Hello,

We run a group of country inns and need a wooden Windsor side chair, without arms, for our dining rooms. The chairs we have work loose and scrape the tables. We would take 200 a year.

The tables have 620 mm clear under the apron, and a guest needs at least 150 mm of that for the thighs. Each place is 650 mm wide. A chair may take up 600 mm from front to back, and its back must stay below a wall shelf at 1,050 mm. The seat should be at least 400 mm across at its widest, with 320 mm of depth in front of the back, measured along the middle.

Guests weigh up to 100 kg, and they lean back: allow for 250 N backwards on the top of the back. Staff pick the chairs up by the top with one hand many times a day, so please stay under 5 kg. The floors are polished stone, in places uneven, and the rooms are dry in winter and damp in summer. The joints should stay tight without anyone tending them, and on a flat floor the chair must not rock.

We want one dark colour all over that wipes clean, and no metal in sight. This is a premium chair: looks and long life come before price, but it is not a one-off.

The maker is a general furniture shop. It does upholstery, laminating, spraying, steam bending, drilling, CNC routing, sawing and lathe work up to 300 mm long, and buys in timber, metalwork, mouldings and fittings.

Regards,
Purchasing, dining rooms

## Design

**What the inns ask of the chair**

1. **Loads.** A 100 kg guest weighs 981 N. I design for 1,100 N on the seat and 300 N backwards on the top of the back. On an uneven floor the chair can stand on two diagonal legs, so one leg may see 550 N. Polished stone gives little friction, so the chair itself must stop the legs from spreading.

2. **Room.** The rim of the seat is 450 mm high, which leaves 170 mm under the apron. The seat is about 462 mm wide and 395 mm deep. From its front edge to the middle spindle there are about 360 mm.

**One plank holds everything**

3. **Seat.** Legs enter a 46 mm plank from below, and the back enters from above. The plank is pine. It holds about 4.85 litres of wood, or 2.4 kg at 0.5 g/cm³. In maple, at 0.7, it would weigh 3.4 kg and take the chair past 5 kg. The top is hollowed 22 mm, which leaves 24 mm there. Its flat rear deck keeps the full thickness for the back's sockets.

4. **Leg joint.** A straight glued tenon relies on its glue once the wood has shrunk. I use a cone of 6° included angle, without a shoulder, so the guest's weight drives the leg tighter. It is 17 mm across at the sitting surface and about 21 mm at the underside, with some 38 mm of bearing. The price is an uncertain depth: 0.2 mm on the diameter moves the leg 0.2 / (2 × tan 3°) = 1.9 mm. Tapered tenons are therefore made 8 mm too long and feet at least 19 mm, and all are cut after gluing.

5. **Wedges.** A cone can let go when the chair is lifted. Each tapered tenon gets a 2.5 mm saw kerf, 30 mm deep, and a glued oak wedge. The kerf runs across the seat's grain, so the wedge presses on end grain and does not split the plank.

**Keeping the legs together on polished stone**

6. **Stance.** The front legs splay 15.5° and rake 9° forward. The rear legs splay 17.5° and rake 22° back. The feet stand 543 mm apart in front, 500 mm behind and 441 mm from front to rear, between axes.

7. **Stretchers.** With no stretchers and no friction, a rear leg under 550 N has a lever of 207 mm at the seat. That is 114 Nm on a 21 mm root, or 125 MPa, and maple breaks at about 109. A box of four stretchers needs two sockets in each leg. Each 25 mm socket passes the axis of the 39.5 mm swell, so at one height the two would meet, and staggered they would cut away more of the leg. An H needs one socket per leg and three pieces, so I choose the H.

8. **Preload.** The seat's leg sockets are bored 0.25° more upright than the stretchers hold the legs. The legs then spring against stretchers that are about 2.3 mm longer than their free span, which presses the joints shut in an empty chair, until creep eases it. How much stays is to be tested.

**A back that leans without breaking**

9. **Fan or bow.** A bow over the same posts' positions needs about 1.2 m of strip, bent through 180° at a radius near 171 mm. A fan with a separate crest rail needs about 640 mm, bent through 80° at 375 mm. For a 20 mm strip that is 19 thicknesses against 9, so fewer strips should break. I choose the fan.

10. **Posts and spindles.** Two maple posts alone would not do. Each would take 150 N, 397 mm above its 16.5 mm cove: 60 Nm, or 135 MPa. Seven ash spindles share the load. The uprights stand on a curve, with the posts 90 mm ahead of the middle spindle, so they also push and pull as a frame. The spindles are 14.9 mm thick at the deck, because a thinner tenon would neck them where they bend most.

11. **Crest.** Oak, steam-bent, 20 mm thick and about 55 mm high in the middle, where the hand takes it. The post sockets are 11.5 mm, which leaves cheeks of about 4 mm. Two 4 mm oak pins back up the glue there, since the chair is carried by this piece.

**Making 200 a year**

This number pays for boring jigs and a bending form, but for little other tooling.

- **Seat:** boards glued up with the grain from front to back, drilled in a jig, bored for the tapers and routed from both sides. Nothing may be undercut.
- **Legs, posts, stretchers, spindles:** all exceed the lathe's 300 mm, so they are routed round from squares. Their creases keep the cutter's radius. The four legs share one profile below the tenon, and the seven spindles are identical.
- **Crest rail:** steamed, bent, dried, routed and bored. The scrolls are carved from the front only.
- **Wedges:** one tapered oak blank for all six, pared after driving.
- **Bought:** timber, 4 mm oak dowel, glue and paint. No metal fittings.
- **Finish:** dark paint on the assembled chair. It hides the mix of woods, and the glue faces stay bare.

**Closing the joints in order**

1. Start the centre stretcher in both side stretchers, then the four legs on their ends.
2. Drive all four legs into the seat together. Ten wet joints close at once.
3. Drive the leg wedges from above.
4. Glue in the posts and wedge them from below.
5. Glue in the spindles, then spring the nine tops into the crest.
6. Drill through crest and posts together, and glue in the pins.
7. Cut tenons and wedges flush, level the feet, sand and paint.

**Check against the brief**

- **Thigh room, 150 mm:** met, 170 mm even over the rim.
- **Scraping the tables:** met under the apron, with no arms and the same 170 mm. Where the posts meet the table's edge must be worked out from its height, which I have to ask for.
- **Width 650, depth 600, height 1,050 mm:** met, about 570, 520 and 925 mm overall.
- **Seat 400 mm wide, 320 mm deep:** met, about 462 mm, and 360 mm along the middle. It is shallower toward the posts, which stand 90 mm further forward. The waist narrows to about 364 mm.
- **Mass under 5 kg:** met, 4.4 kg.
- **Lifting by the top, many times a day:** to be tested. The chair's weight pulls on the crest with only 43 N, and two pins back up the glue.
- **100 kg guest:** to be tested. With a quarter of 1,100 N on a rear leg and no help from the stretchers, its root sees 63 MPa. The diagonal case depends on the H, and so does leaning back, which puts nearly all the weight on the rear legs. Both must be worked out with the H before release; if a root fails, the leg tenons must be thicker.
- **250 N on the back:** missed with a 75 kg guest who pushes off the floor or the table, and so can tip the chair with about 200 N. Only leaning does not tip it. Tipping and strength are also to be tested. At 300 N I estimate 7.2 Nm and 480 N at the top of each post, or about 54 MPa in its 11.4 mm tenon. There the post is at its slimmest. That leaves out the 4 mm pin hole, which takes about half of the tenon's bending strength; the stress there is still to be worked out.
- **Joints tight through the seasons:** to be tested. Under a guest on a slippery floor, glue takes most of the stretchers' pull. If the sum for the H shows too much for it, these tenons need pins.
- **No rocking:** met as drawn: all four feet end in one plane, to which they are levelled after gluing. Whether the seasons warp them out of it is to be tested.
- **One dark colour, no metal in sight:** met. How the paint stands up to wiping is to be tested.
- **Price:** not costed.

**Weak spots**

- **Tipping.** 250 N at the top edge of the crest, about 913 mm up, gives 228 Nm. A 100 kg guest over the deepest part of the hollow holds it down with 981 N × 246 mm = 241 Nm. Leaving out the chair's own weight, it tips about 13 mm further back. A 75 kg guest tips it with about 200 N. That takes a push off the floor or the table. A guest who only leans pushes the seat forward, 485 mm lower, as hard as the back backwards: 250 N × 485 mm = 121 Nm, against 736 N × 246 mm = 181 Nm at 75 kg. To hold 250 N of push, that guest needs 228 Nm / 736 N = 310 mm, with the rear feet at least 65 mm further back. The rear legs' 207 mm lever would grow to about 260 mm, and the 125 MPa at a root to about 157, so this stays open: the feet must move and the legs' roots get thicker, unless the inns rule out such a push. I have to ask them.
- **Low side stretchers.** One leg profile puts the sockets 128 mm above the floor in front and 152 mm behind, so there is less room for a broom in front.
- **Thin wood over the post sockets.** About 5 mm is left above the drill point in the crest.

design.py (build123d, millimetres) builds the pieces and their assembly, and ends with product, the parts list, where each made piece names the folder of its shop programs. Its other words: bodies: what moves as one, the first standing still; joins: how the copies of a body hold; order: each copy with the way it comes from, and how far; seat: steadied by a rider; carries: the load of its use; yearly: how many are made in a year; spec: the ratings, loads, sizes and flows of such a product; aside: pushed off its place meanwhile.

FILE: design.py
"""Fan-back Windsor side chair."""

from functools import cache
from math import copysign, cos, degrees, radians, sin, tan

from build123d import *


# Seat: its origin is on the deck, the flat rim that carries the back.
# The plank is glued up from boards that run from front to back; it is drawn as one
SEAT_HEIGHT, SEAT_THICK, SEAT_EASE = 450, 46, 2.5
# Half outline, from the pommel to the deck's corner and from the back to that corner: x, y at the top; x, y underneath
SEAT_FRONT = [(0, -163, 0, -131), (80, -162, 72, -130), (155, -158, 139, -125), (205, -138, 180, -111), (231, -92, 202, -80),
              (226, -44, 200, -46), (196, -4, 178, -10), (182, 30, 169, 28), (189, 62, 174, 62), (205, 86, 186, 88)]
SEAT_REAR = [(0, 233, 0, 215), (95, 223, 88, 206), (165, 185, 150, 172), (196, 132, 178, 128), SEAT_FRONT[-1]]
# Half ribs across the saddle, from the gutter to the front edge: x, y, height over the deck
SADDLE = [
    [(0, 184, 2), (45, 183, 2), (88, 176, 2), (122, 157, 2), (142, 129, 2), (154, 103, 2), (177, 94, 2), (207, 93, 2), (245, 93, 2)],
    [(0, 158, -11), (40, 157, -11), (76, 151, -11), (104, 136, -11), (123, 112, -11), (141, 85, -9), (169, 72, -7), (204, 69, -6), (245, 69, -6)],
    [(0, 118, -19), (33, 117, -19.5), (62, 112, -20), (86, 101, -19.5), (107, 82, -18), (130, 58, -15), (162, 43, -12), (200, 38, -11), (245, 38, -11)],
    [(0, 55, -21), (27, 54, -21.5), (54, 51, -22), (79, 44, -21), (103, 32, -19), (130, 17, -15.5), (162, 5, -11.5), (200, -1, -8), (245, -2, -7)],
    [(0, -25, -15), (24, -25, -16.5), (50, -26, -18), (77, -28, -18), (104, -32, -16), (132, -38, -12.5), (163, -44, -8.5), (200, -48, -4.5), (245, -50, -2)],
    [(0, -90, -10), (22, -90, -12.5), (48, -90, -15.5), (76, -90, -16), (104, -91, -14.5), (133, -92, -11.5), (164, -94, -8), (200, -96, -4.5), (245, -97, -2)],
    [(0, -138, -10), (21, -138, -14), (47, -138, -19), (75, -138, -21), (104, -138, -20), (133, -138, -17), (164, -138, -13), (200, -138, -8), (245, -138, -4)],
    [(0, -175, -14), (20, -175, -19), (46, -175, -26), (75, -175, -29), (104, -175, -28), (133, -175, -25), (164, -175, -20), (200, -175, -14), (245, -175, -8)]]
# The line of the uprights on the deck: a flat arc from the middle, then a tight one to each post (radius, turn)
DECK_Y, DECK_ARCS, DECK_PITCH = 207, [(600, -7.5), (110, -70)], 53
SPINDLES, POST = range(-3, 4), 4  # their places on that line, in pitches from the middle
GUTTER_INSET, GUTTER_R, GUTTER_DEEP, GUTTER_OUT = 19, 3, 1, [(19, 77.5), (400, 6)]

# Joints
GLUE_PLAY, END_CHAMFER, DRILL_POINT = 0.1, 1, 118  # off each plain tenon's diameter, round its end, and the cone in which it bottoms
TAPER, TAPER_END, TAPER_PLAY = 6, 17, 0.02  # included angle, small end and glue film of the leg and post sockets
TRIM_STOCK = 8  # tapered tenons are made this much too long, and are cut flush after the glue-up
KERF, KERF_DEEP = 2.5, 30  # sawn into each tapered tenon, across the seat's grain
WEDGE_TIP, WEDGE_HEAD, WEDGE_LONG, WEDGE_WIDE = 1.6, 5, 45, 16.7
WEDGE_BITE = 0.15  # wood is drawn unstrained, so a wedge is drawn no deeper than where it first bites its kerf
# The leg sockets are bored this much more upright, in splay and in rake, than the stretchers hold the legs:
# each stretcher is 2.3 longer than its free span, and the legs spring against it
LEG_SPRING, LEG_PIVOT = 0.25, -105  # degrees, about the middle of the socket
STRETCHER_HOLE, STRETCHER_DEEP, STRETCHER_TENON = 16, 25, 31
SPINDLE_HOLE, SPINDLE_DEEP = 15, 30  # in the deck
CREST_HOLE, CREST_DEEP, SPINDLE_PLAY = 9.5, 20, 3  # the outer spindles enter the crest this far, the others further, and none bottoms
POST_HOLE, POST_DEEP = 11.5, 25  # in the crest
PIN_D, PIN_PLAY, PIN_UP = 4, 0.05, 14  # stock dowel, glued through both cheeks in a hole that is drilled through crest and post together

# Turnings are smooth runs of (distance along, diameter); each run starts in a crease where the last one ends.
# Legs are measured down from their upper ring, uprights up from the deck, stretchers from their middle.
# All are longer than the lathe takes, so they are routed, and their creases keep the cutter's radius
LEG_NECK, LEG_SWELL, SWELL_D = -76, 200, 39.5
LEG_RUNS = [[(-57, 26), (-42, 32), (-28, 34.5), (-14, 31.5), (-4.5, 22)],  # upper vase
            [(0, 30.5), (4.5, 23)],  # ring
            [(12, 20), (25, 20), (40, 24.5), (55, 35.5), (72, 40), (87, 35.5), (98, 23)],  # long vase
            [(103, 33), (107.5, 25)], [(112.5, 19.5), (117.5, 23), (120, 29)], [(122, 30)],  # ring, cove, fillet
            [(127, 36.5), (136, 39.5), (145, 36.5), (151, 29)], [(154, 32)],  # ball
            [(175, 35), (LEG_SWELL, SWELL_D), (230, 33), (260, 27.5), (300, 25.5), (345, 24.5), (390, 24)]]  # swell and foot
LEGS = {"front": ((183, -94, 319), 15.5, -9), "rear": ((146, 163, 330), 17.5, 22)}  # right upper ring, splay, rake
POST_NECK = 6
POST_RUNS = [[(40, 26.5)], [(43, 23.5)], [(47, 29), (54, 31), (61, 28), (65, 21.5)],  # cone and ball
             [(70, 16.5), (75, 21)], [(76.5, 27)], [(81, 24.5), (85, 16.5)],  # cove and ring
             [(100, 25.5), (128, 31), (158, 26.5), (180, 18.5), (205, 14.5), (250, 14), (295, 13.5), (312, 13.5), (321, 18)],  # long vase
             [(322.5, 24.5)], [(326.5, 22.5), (330, 16.5)],  # ring
             [(340, 24.5), (353, 27), (368, 23.5), (384, 16), (404, 13), (425, 11.5), (442, POST_HOLE - GLUE_PLAY)]]  # upper vase
SPINDLE_FOOT, SPINDLE_RUN = 7, [(110, 14), (220, 13), (330, 11.5), (424, CREST_HOLE - GLUE_PLAY)]
SIDE_BULB = [(0, 45), (18, 42), (33, 32), (45, 22), (60, 18.5), (80, 18)]
CENTRE_BULB = [(0, 39.5), (19, 36.5), (32, 28), (43, 21.5), (55, 19), (66, 19)]
CENTRE_RING = [[(69, 22.5)], [(73, 22.5)], [(75.5, 30), (79.5, 32.5), (83.5, 30), (86, 22.5)], [(90, 22.5)], [(93, 17.5)]]  # a bead between two fillets

# Crest rail: a strip, steam-bent to an arc with straight tails, that leans back with the uprights. Its origin is the middle of its lower edge.
CREST_AT, CREST_LEAN, CREST_PITCH = (0, 333, 858.5), 21, 59
CREST_R, CREST_BEND, CREST_TAIL, CREST_THICK, CREST_EASE = 375, 40, 60, 20, 4
CREST_HIGH, CREST_LOW = 55, -20  # the strip's edges
CREST_DROOP, LOWER_EASE = 11, 1.5  # the lower edge is a plane that falls by this angle toward the ears
EAR_THICK, EAR_THINS_AT = 10, 37.5  # the back is shaved from this angle of the bend to the tip
# Half outline and volute, seen square to the tail: distance from the end of the bend, height
CREST_TOP = [(-250, 54.5), (-213, 52), (-165, 43), (-124, 34), (-85, 26), (-45, 19.5), (-15, 18.5), (6, 21.5), (22, 25.5), (37, 27.5)]
EAR_ARCS = [(22, -188), (18, -80), (3, 115), (28, 65)]  # scroll, notch, cove; the notch is rounded
VOLUTE_START, VOLUTE_HEADING, VOLUTE_R, VOLUTE_DEEP = (-5.5, -9), 68, 8, 3
VOLUTE_ARCS = [(42, -35), (200, 2), (31, -42), (14, -180), (13, -100)]

DECK = Pos(0, 0, SEAT_HEIGHT)
CREST = Pos(CREST_AT) * Rot(CREST_DROOP - CREST_LEAN, 0, 0)
STRIP = Rot(-CREST_DROOP, 0, 0)  # the crest's outline and its tail are laid out in the strip, which leans on its lower edge
LOWER_EDGE = Plane(STRIP.inverse())
TAIL = Pos(0, -CREST_R) * Rot(0, 0, -CREST_BEND) * Pos(0, CREST_R) * Plane.XZ.location  # x out along the right tail, z to the front
POINT = tan(radians(90 - DRILL_POINT / 2))
SEATING = (END_CHAMFER + GLUE_PLAY / 2) * POINT  # a socket's wall ends this far short of the tenon that bottoms in it
WEDGE_SLOPE = (WEDGE_HEAD - WEDGE_TIP) / WEDGE_LONG
WEDGE_SUNK = (KERF + WEDGE_BITE - WEDGE_TIP) / WEDGE_SLOPE
LEFT, RIGHT = SIDES = -1, 1


def both(half):
    """The points of a half outline and of its mirror image, from left to right."""
    return [(-p[0], *p[1:]) for p in half[:0:-1]] + half


def arcs(start, heading, turns):
    """A line of tangent arcs, each given by its radius and the angle that it turns through."""
    with BuildLine(mode=Mode.PRIVATE) as line:
        for radius, turn in turns:
            arc = JernArc(start, heading, radius, turn)
            start, heading = arc @ 1, arc % 1
    return line.wire()


@cache
def saddle():
    """The carved top of the seat."""
    ribs = [Edge.make_spline([Vector(p) for p in both(rib)], parameters=list(range(2 * len(rib) - 1))) for rib in SADDLE]
    return Shell.make_loft([Wire([rib]) for rib in ribs]).face()


# Where the pieces stand

def frame(origin, along, side):
    """A turning's frame: z along it and x to the side, so that a wedge lies across the seat's grain."""
    along, out = Vector(along).normalized(), Vector(side, 0, 0)
    return Plane(origin, out - along * out.dot(along), along)


def leg_frame(row, side, spring=0):
    """A leg in the chair, or swung in by spring about the middle of its socket."""
    ring, splay, rake = LEGS[row]
    stands, free = (Vector(side * tan(radians(splay - by)), tan(radians(rake - copysign(by, rake))), -1).normalized() for by in (0, spring))
    return frame(Vector(side * ring[0], *ring[1:]) + (stands - free) * LEG_PIVOT, free, side)


def swell(row, side):
    return leg_frame(row, side).from_local_coords((0, 0, LEG_SWELL))


def bulb(side):
    return (swell("front", side) + swell("rear", side)) / 2


def side_frame(side):
    return frame(bulb(side), swell("rear", side) - swell("front", side), -side)


def on_crest(k, up):
    """A point in the middle of the crest's thickness, k pitches from its centre and up from its lower edge."""
    turn = k * CREST_PITCH / CREST_R
    y = CREST_R * (cos(turn) - 1)
    return (CREST * STRIP * Pos(CREST_R * sin(turn), y, y * tan(radians(CREST_DROOP)) + up)).position


def upright(k):
    """The frame of a spindle or post, on the deck."""
    side, at = LEFT if k < 0 else RIGHT, arcs((0, DECK_Y), (1, 0), DECK_ARCS).position_at(abs(k) * DECK_PITCH, PositionMode.LENGTH)
    foot = Vector(side * at.X, at.Y, SEAT_HEIGHT)
    return frame(foot, on_crest(k, POST_DEEP / 2) - foot, side)


def reach(k):
    """How far an upright reaches above the deck; the spindles are all as long as the outer ones."""
    k, deep = (POST, POST_DEEP) if abs(k) == POST else (SPINDLES[-1], CREST_DEEP)
    return round((on_crest(k, 0) - upright(k).origin).length + deep)


def pin_frame(side):
    """On the back of the crest behind a post; z points out of it."""
    back = CREST * STRIP * Rot(0, 0, -side * degrees(POST * CREST_PITCH / CREST_R)) * Rot(-90, 0, 0)
    return Plane(on_crest(side * POST, PIN_UP), z_dir=back.z_axis.direction).offset(CREST_THICK / 2)


# Joints

def trim(place, surface):
    """The plane, in a turning's own frame, in which it is cut flush with a surface."""
    point, normal = place.to_local_coords(surface).find_intersection_points(Axis((0, 0, -SEAT_HEIGHT), (0, 0, 1)))[0]
    return Plane(point, z_dir=normal if normal.Z > 0 else -normal)


def leg_top(row, side):
    return trim(leg_frame(row, side), DECK * saddle())


def leg_foot(row, side):
    return trim(leg_frame(row, side), Face(Plane.XY))


def post_end(side):
    return trim(upright(side * POST), Face(Plane.XY.offset(SEAT_HEIGHT - SEAT_THICK)))


def taper(end, z):
    """The diameter at z of a tapered socket whose small end lies in the plane end."""
    return TAPER_END + 2 * (z - end.origin.Z) * tan(radians(TAPER / 2))


def taper_sockets():
    """Each one's place in the seat, the plane of its small end, and where its taper stops."""
    found = [(leg_frame(row, side, LEG_SPRING), leg_top(row, side), LEG_NECK) for row in LEGS for side in SIDES]
    found += [(upright(side * POST), post_end(side), POST_NECK) for side in SIDES]
    return [(DECK.inverse() * place.location, end, neck) for place, end, neck in found]


# A blind socket is the place of its floor, with z pointing out of it, its diameter and its depth

def spindle_sockets():
    return [(DECK.inverse() * upright(k).location * Pos(0, 0, -SPINDLE_DEEP), SPINDLE_HOLE, SPINDLE_DEEP) for k in SPINDLES]


def crest_sockets():
    found = [(k, CREST_HOLE, reach(k) + SPINDLE_PLAY) for k in SPINDLES] + [(side * POST, POST_HOLE, reach(POST)) for side in SIDES]
    return [(CREST.inverse() * upright(k).location * Pos(0, 0, up) * Rot(180, 0, 0), d, up - (on_crest(k, 0) - upright(k).origin).length) for k, d, up in found]


def stretcher_socket(owner, centre, toward, across):
    """In a swell or bulb, in the frame of that piece."""
    floor = Plane(centre, z_dir=toward - centre).offset(across / 2 - STRETCHER_DEEP)
    return owner.location.inverse() * floor.location, STRETCHER_HOLE, STRETCHER_DEEP


def leg_socket(row, side):
    return stretcher_socket(leg_frame(row, side), swell(row, side), bulb(side), SWELL_D)


def bulb_socket():
    return stretcher_socket(side_frame(RIGHT), bulb(RIGHT), bulb(LEFT), SIDE_BULB[0][1])


def bore(floor, d, deep):
    """What the drill takes out for a blind socket."""
    with BuildPart(mode=Mode.PRIVATE) as socket:
        with BuildSketch(Plane.XZ):
            Polygon((0, SEATING - d / 2 * POINT), (d / 2, SEATING), (d / 2, deep + d / 2), (0, deep + d / 2), align=None)
        revolve()
    return floor * socket.part


def pin_hole(owner, side):
    return owner.inverse() * pin_frame(side).location


def kerf(end):
    """What the saw takes out of a tapered tenon."""
    return Pos(end.origin) * Box(2 * TAPER_END, KERF, 2 * KERF_DEEP, mode=Mode.PRIVATE)


# Half sections of the turnings: x is the radius, y runs along

def profile(start, runs):
    with BuildSketch(mode=Mode.PRIVATE) as section:
        with BuildLine():
            first = at = start[1] / 2, start[0]
            for run in runs:
                points = [at] + [(d / 2, z) for z, d in run]
                (Spline if len(run) > 1 else Line)(points)
                at = points[-1]
            Polyline(at, (0, at[1]), (0, first[1]), first)
        make_face()
    return section.face()


def tapered(end, neck, runs):
    """A tapered tenon, long enough to be trimmed, and the runs after it."""
    tip, root = [(z, taper(end, z) - TAPER_PLAY) for z in (end.origin.Z - TRIM_STOCK, neck)]
    return profile(tip, [[root], *runs])


def tenon(end, hole):
    """The runs of a plain tenon with a chamfered end."""
    return [[(end - END_CHAMFER, hole - GLUE_PLAY)], [(end, hole - GLUE_PLAY - 2 * END_CHAMFER)]]


def leg_profile(row):
    return tapered(leg_top(row, RIGHT), LEG_NECK, LEG_RUNS)


def post_profile():
    return tapered(post_end(RIGHT), POST_NECK, POST_RUNS + tenon(reach(POST), POST_HOLE))


def spindle_profile():
    d = SPINDLE_HOLE - GLUE_PLAY
    foot = [[(END_CHAMFER - SPINDLE_DEEP, d)], [(SPINDLE_FOOT, d)]]
    return profile((-SPINDLE_DEEP, d - 2 * END_CHAMFER), [*foot, SPINDLE_RUN, *tenon(reach(0), CREST_HOLE)])


def stretcher_profile(middle, rings, span, across):
    """A bulb with rings, shaft and tenon on each side; span lies between the axes of the swells that it holds apart."""
    end = (span - across) / 2 + STRETCHER_DEEP
    right = [*rings, [(end - STRETCHER_TENON, STRETCHER_HOLE - GLUE_PLAY)], *tenon(end, STRETCHER_HOLE)]
    left = [[(-z, d) for z, d in [before[-1], *run[:-1]][::-1]] for before, run in zip([middle, *right], right)][::-1]
    return profile((-end, right[-1][0][1]), [*left, both(middle)[1:], *right])


def side_stretcher_profile():
    return stretcher_profile(SIDE_BULB, [], (swell("rear", RIGHT) - swell("front", RIGHT)).length, SWELL_D)


def centre_stretcher_profile():
    return stretcher_profile(CENTRE_BULB, CENTRE_RING, 2 * bulb(RIGHT).X, SIDE_BULB[0][1])


# The pieces

def seat_outline(depth):
    """The plank's outline at a depth under the deck: its edge rolls under in a parabola."""
    f = (depth / SEAT_THICK) ** 2
    with BuildSketch(Plane.XY.offset(-depth), mode=Mode.PRIVATE) as section:
        with BuildLine():
            for half in (SEAT_FRONT, SEAT_REAR):
                Spline(both([(x + f * (u - x), y + f * (v - y)) for x, y, u, v in half]))
        make_face()
    return section.sketch


def gutter_line():
    """Its right half: inside the uprights, round the post and out to the edge."""
    return arcs((0, DECK_Y - GUTTER_INSET), (1, 0), [(radius - GUTTER_INSET, turn) for radius, turn in DECK_ARCS] + GUTTER_OUT)


def gouge(line, radius):
    """What a round cutter takes out along a line."""
    return Solid.sweep(Face(Wire.make_circle(radius, Plane(line @ 0, z_dir=line % 0))), line)


@cache
def seat_plank():
    with BuildPart(mode=Mode.PRIVATE) as plank:
        loft([seat_outline(SEAT_THICK * k / 4) for k in range(5)])
        add(Solid.extrude(saddle(), (0, 0, SEAT_THICK)), mode=Mode.SUBTRACT)
        walls = plank.faces().filter_by(lambda f: f.bounding_box().min.Z < 1 - SEAT_THICK < f.bounding_box().max.Z)
        fillet(walls.edges().filter_by(lambda e: e.bounding_box().min.Z > 1 - SEAT_THICK), SEAT_EASE)
    return plank.part


def make_seat():
    with BuildPart() as seat:
        add(seat_plank())
        gutter = gouge(Pos(0, 0, GUTTER_R - GUTTER_DEEP) * gutter_line(), GUTTER_R)
        add([gutter, gutter.mirror(Plane.YZ)], mode=Mode.SUBTRACT)
        for place, end, neck in taper_sockets():
            tip = end.origin.Z - TRIM_STOCK
            with Locations(place * Pos(0, 0, (tip + neck) / 2)):
                Cone(taper(end, tip) / 2, taper(end, neck) / 2, neck - tip, mode=Mode.SUBTRACT)
        add([bore(*socket) for socket in spindle_sockets()], mode=Mode.SUBTRACT)
    return seat.part


def make_leg(row, side):
    with BuildPart() as leg:
        revolve(Plane.XZ * leg_profile(row))
        split(bisect_by=leg_top(row, side), keep=Keep.TOP)
        split(bisect_by=leg_foot(row, side), keep=Keep.BOTTOM)
        add([kerf(leg_top(row, side)), bore(*leg_socket(row, side))], mode=Mode.SUBTRACT)
    return leg.part


def make_side_stretcher():
    with BuildPart() as stretcher:
        revolve(Plane.XZ * side_stretcher_profile())
        add(bore(*bulb_socket()), mode=Mode.SUBTRACT)
    return stretcher.part


def make_centre_stretcher():
    with BuildPart() as stretcher:
        revolve(Plane.XZ * centre_stretcher_profile())
    return stretcher.part


def make_post(side):
    with BuildPart() as post:
        revolve(Plane.XZ * post_profile())
        split(bisect_by=post_end(side), keep=Keep.TOP)
        add(kerf(post_end(side)), mode=Mode.SUBTRACT)
        with Locations(pin_hole(upright(side * POST).location, side)):
            Hole((PIN_D + PIN_PLAY) / 2)
    return post.part


def make_spindle():
    with BuildPart() as spindle:
        revolve(Plane.XZ * spindle_profile())
    return spindle.part


def ear_line():
    return arcs(CREST_TOP[-1], (1, 0), EAR_ARCS)


def volute_line():
    return arcs(VOLUTE_START, Vector(1, 0).rotate(Axis.Z, VOLUTE_HEADING), VOLUTE_ARCS)


def ear_back():
    """The shaved back of the right ear, in plan."""
    start = Pos(0, -CREST_R) * Rot(0, 0, -EAR_THINS_AT) * Pos(0, CREST_R + CREST_THICK / 2)
    tip = TAIL * Pos(CREST_TAIL, 0, CREST_THICK / 2 - EAR_THICK)
    return Edge.make_tangent_arc(start.position, start.x_axis.direction, tip.position)


@cache
def crest_half():
    """The right half of the crest, before it is carved and bored."""
    with BuildPart(mode=Mode.PRIVATE) as half:
        with BuildSketch(Plane.XY.offset(CREST_LOW)):
            with BuildLine():
                front = JernArc((0, -CREST_THICK / 2), (1, 0), CREST_R - CREST_THICK / 2, -CREST_BEND)
                back = JernArc((0, CREST_THICK / 2), (1, 0), CREST_R + CREST_THICK / 2, -EAR_THINS_AT)
                add(ear_back())
                Polyline(front @ 1, front @ 1 + (front % 1) * CREST_TAIL, ear_back() @ 1)
                Line(front @ 0, back @ 0)
            make_face()
        extrude(amount=CREST_HIGH - CREST_LOW)
        with BuildSketch(TAIL):
            with BuildLine():
                top, ear = Spline(CREST_TOP, tangents=[(1, 0), (1, 0)]), ear_line()
                add(ear)
                Polyline(ear @ 1, (CREST_TOP[0][0], 2 * CREST_LOW), top @ 0)
            make_face()
        extrude(amount=CREST_R, both=True, mode=Mode.INTERSECT)
        cheeks = half.faces().filter_by(lambda f: abs(f.normal_at().Z) < 0.001 and f.center().X > 1)
        fillet(cheeks.edges().filter_by(lambda e: e.center().Z > CREST_LOW + 0.1 and abs((e % 0.5).Z) < 0.999), CREST_EASE)
        split(bisect_by=LOWER_EDGE, keep=Keep.TOP)
        fillet(half.faces().filter_by(LOWER_EDGE).edges().filter_by(lambda e: e.center().X > 1), LOWER_EASE)
    return half.part


def make_crest_rail():
    line = STRIP * TAIL * Pos(0, 0, CREST_THICK / 2 + VOLUTE_R - VOLUTE_DEEP) * volute_line()
    with BuildPart() as crest:
        add(STRIP * crest_half())
        for arc in line.edges():
            add(gouge(arc, VOLUTE_R), mode=Mode.SUBTRACT)
        for t, way in ((0, -1), (1, 1)):
            add(Solid.make_sphere(VOLUTE_R, Plane(line @ t, z_dir=(line % t) * way), angle1=0), mode=Mode.SUBTRACT)
        mirror(about=Plane.YZ)
        add([bore(*socket) for socket in crest_sockets()], mode=Mode.SUBTRACT)
        with Locations([pin_hole(CREST, side) for side in SIDES]):
            Hole((PIN_D + PIN_PLAY) / 2, CREST_THICK + PIN_D)
    return crest.part


def wedge_head(end):
    """The plane in which a wedge is pared flush. Only its slope along the kerf is drawn, so that left and right are one piece"""
    return Plane((0, 0, 0), z_dir=(end.z_dir.X, 0, end.z_dir.Z))

def make_wedge(end):
    tip, head = (WEDGE_TIP / 2, WEDGE_SUNK), (WEDGE_HEAD / 2, WEDGE_SUNK - WEDGE_LONG)
    with BuildPart() as wedge:
        with BuildSketch(Plane.YZ):
            Polygon(*both([(0, WEDGE_SUNK), tip, head])[::-1], align=None)
        extrude(amount=WEDGE_WIDE / 2, both=True)
        split(bisect_by=wedge_head(end), keep=Keep.TOP)
    return wedge.part


def make_crest_pin():
    with BuildPart() as pin:
        Cylinder(PIN_D / 2, CREST_THICK, align=(Align.CENTER, Align.CENTER, Align.MAX))
    return pin.part

if __name__ == "__main__":
    spindle, side_stretcher, pin = make_spindle(), make_side_stretcher(), make_crest_pin()
    front, rear, post = leg_top("front", RIGHT), leg_top("rear", RIGHT), post_end(RIGHT)
    front_wedge, rear_wedge, post_wedge = make_wedge(front), make_wedge(rear), make_wedge(post)
    assembly = Compound(children=[
        DECK * make_seat(),  # Seat-1
        leg_frame("front", LEFT).location * make_leg("front", LEFT),  # Front left leg-1
        leg_frame("front", RIGHT).location * make_leg("front", RIGHT),  # Front right leg-1
        leg_frame("rear", LEFT).location * make_leg("rear", LEFT),  # Rear left leg-1
        leg_frame("rear", RIGHT).location * make_leg("rear", RIGHT),  # Rear right leg-1
        *[side_frame(side).location * side_stretcher for side in SIDES],  # Side stretcher
        Pos((bulb(LEFT) + bulb(RIGHT)) / 2) * Rot(0, 90, 0) * make_centre_stretcher(),  # Centre stretcher-1
        upright(-POST).location * make_post(LEFT),  # Left post-1
        upright(POST).location * make_post(RIGHT),  # Right post-1
        *[upright(k).location * spindle for k in SPINDLES],  # Spindle
        CREST * make_crest_rail(),  # Crest rail-1
        *[leg_frame("front", side).location * Pos(front.origin) * front_wedge for side in SIDES],  # Front wedge
        *[leg_frame("rear", side).location * Pos(rear.origin) * rear_wedge for side in SIDES],  # Rear wedge
        *[upright(side * POST).location * Pos(post.origin) * post_wedge for side in SIDES],  # Post wedge
        *[pin_frame(side).location * pin for side in SIDES],  # Crest pin
    ])

WOODS = {"pine": ["Seat"], "ash": ["Spindle"], "oak": ["Crest rail", "Front wedge", "Rear wedge", "Post wedge", "Crest pin"],
         "maple": ["Front left leg", "Front right leg", "Rear left leg", "Rear right leg", "Side stretcher", "Centre stretcher", "Left post", "Right post"]}
HAND, COPY = {LEFT: "left", RIGHT: "right"}, {LEFT: 1, RIGHT: 2}
LEG = {(row, side): f"{row.title()} {HAND[side]} leg-1" for row in LEGS for side in SIDES}
WEDGED = [(LEG[row, side], f"{row.title()} wedge-{COPY[side]}", leg_frame(row, side).z_dir) for row, side in LEG]
POSTS = [(f"{HAND[side].title()} post-1", f"Post wedge-{COPY[side]}", upright(side * POST).z_dir) for side in SIDES]
STICKS = [(f"Spindle-{n}", upright(k).z_dir) for n, k in enumerate(SPINDLES, 1)]

HALF_HOME = {leg: way * (SEAT_THICK / -way.Z) for leg, _, way in WEDGED}
HALF_HOME |= {f"Side stretcher-{COPY[side]}": (HALF_HOME[LEG["front", side]] + HALF_HOME[LEG["rear", side]]) / 2 for side in SIDES}
HALF_HOME["Centre stretcher-1"] = (HALF_HOME["Side stretcher-1"] + HALF_HOME["Side stretcher-2"]) / 2

product = {
    "name": "Fan-back Windsor side chair",
    "yearly": 200,
    "pieces": {name: {"folder": name.lower().replace(" ", "_"), "material": wood, "finish": "#3a332e paint"} for wood, names in WOODS.items() for name in names},
    "bodies": {"chair": ["Seat-1"]},
    "joins": [[*pair, "glue"] for pair in [
        *[(turning, other) for turning, wedge, _ in WEDGED + POSTS for other in ("Seat-1", wedge)],
        *[(f"Side stretcher-{COPY[side]}", LEG[row, side]) for row, side in LEG],
        *[("Centre stretcher-1", f"Side stretcher-{COPY[side]}") for side in SIDES],
        *[(post, "Crest rail-1") for post, _, _ in POSTS],
        *[(stick, other) for stick, _ in STICKS for other in ("Seat-1", "Crest rail-1")]]]
    + [[f"Crest pin-{n}", other, "glue"] for n, (post, _, _) in enumerate(POSTS, 1) for other in (post, "Crest rail-1")],
    "order": [
        {"put": ["Centre stretcher-1"]},
        *[{"put": [f"Side stretcher-{COPY[side]}"], "from": [side, 0, 0], "travel": 40} for side in SIDES],
        *[{"put": [LEG[row, side]], "from": (swell(row, side) - bulb(side)).normalized(), "travel": 40} for row, side in LEG],
        {"put": ["Seat-1"], "from": [0, 0, 1], "travel": 60, "aside": HALF_HOME},
        *[{"put": [wedge], "from": -way, "travel": 40} for _, wedge, way in WEDGED],
        *[{"put": [post], "from": way, "travel": 70} for post, _, way in POSTS],
        *[{"put": [wedge], "from": -way, "travel": 40} for _, wedge, way in POSTS],
        *[{"put": [stick], "from": way, "travel": 40} for stick, way in STICKS],
        {"put": ["Crest rail-1"], "from": upright(0).z_dir, "travel": 40},  # the uprights' tops are sprung into their sockets
        *[{"put": [f"Crest pin-{COPY[side]}"], "from": pin_frame(side).z_dir, "travel": 25} for side in SIDES]],
    "seat": "Seat-1",
    "carries": [{"on": ["Seat-1"], "newtons": 1100}, {"on": ["Crest rail-1"], "newtons": 300, "way": [0, 1, 0]}],
    "spec": {"size": [570, 520, 925], "grams": 4400, "loads": [{"on": "Crest rail-1", "newtons": 300, "way": [0, 1, 0]}]},
}
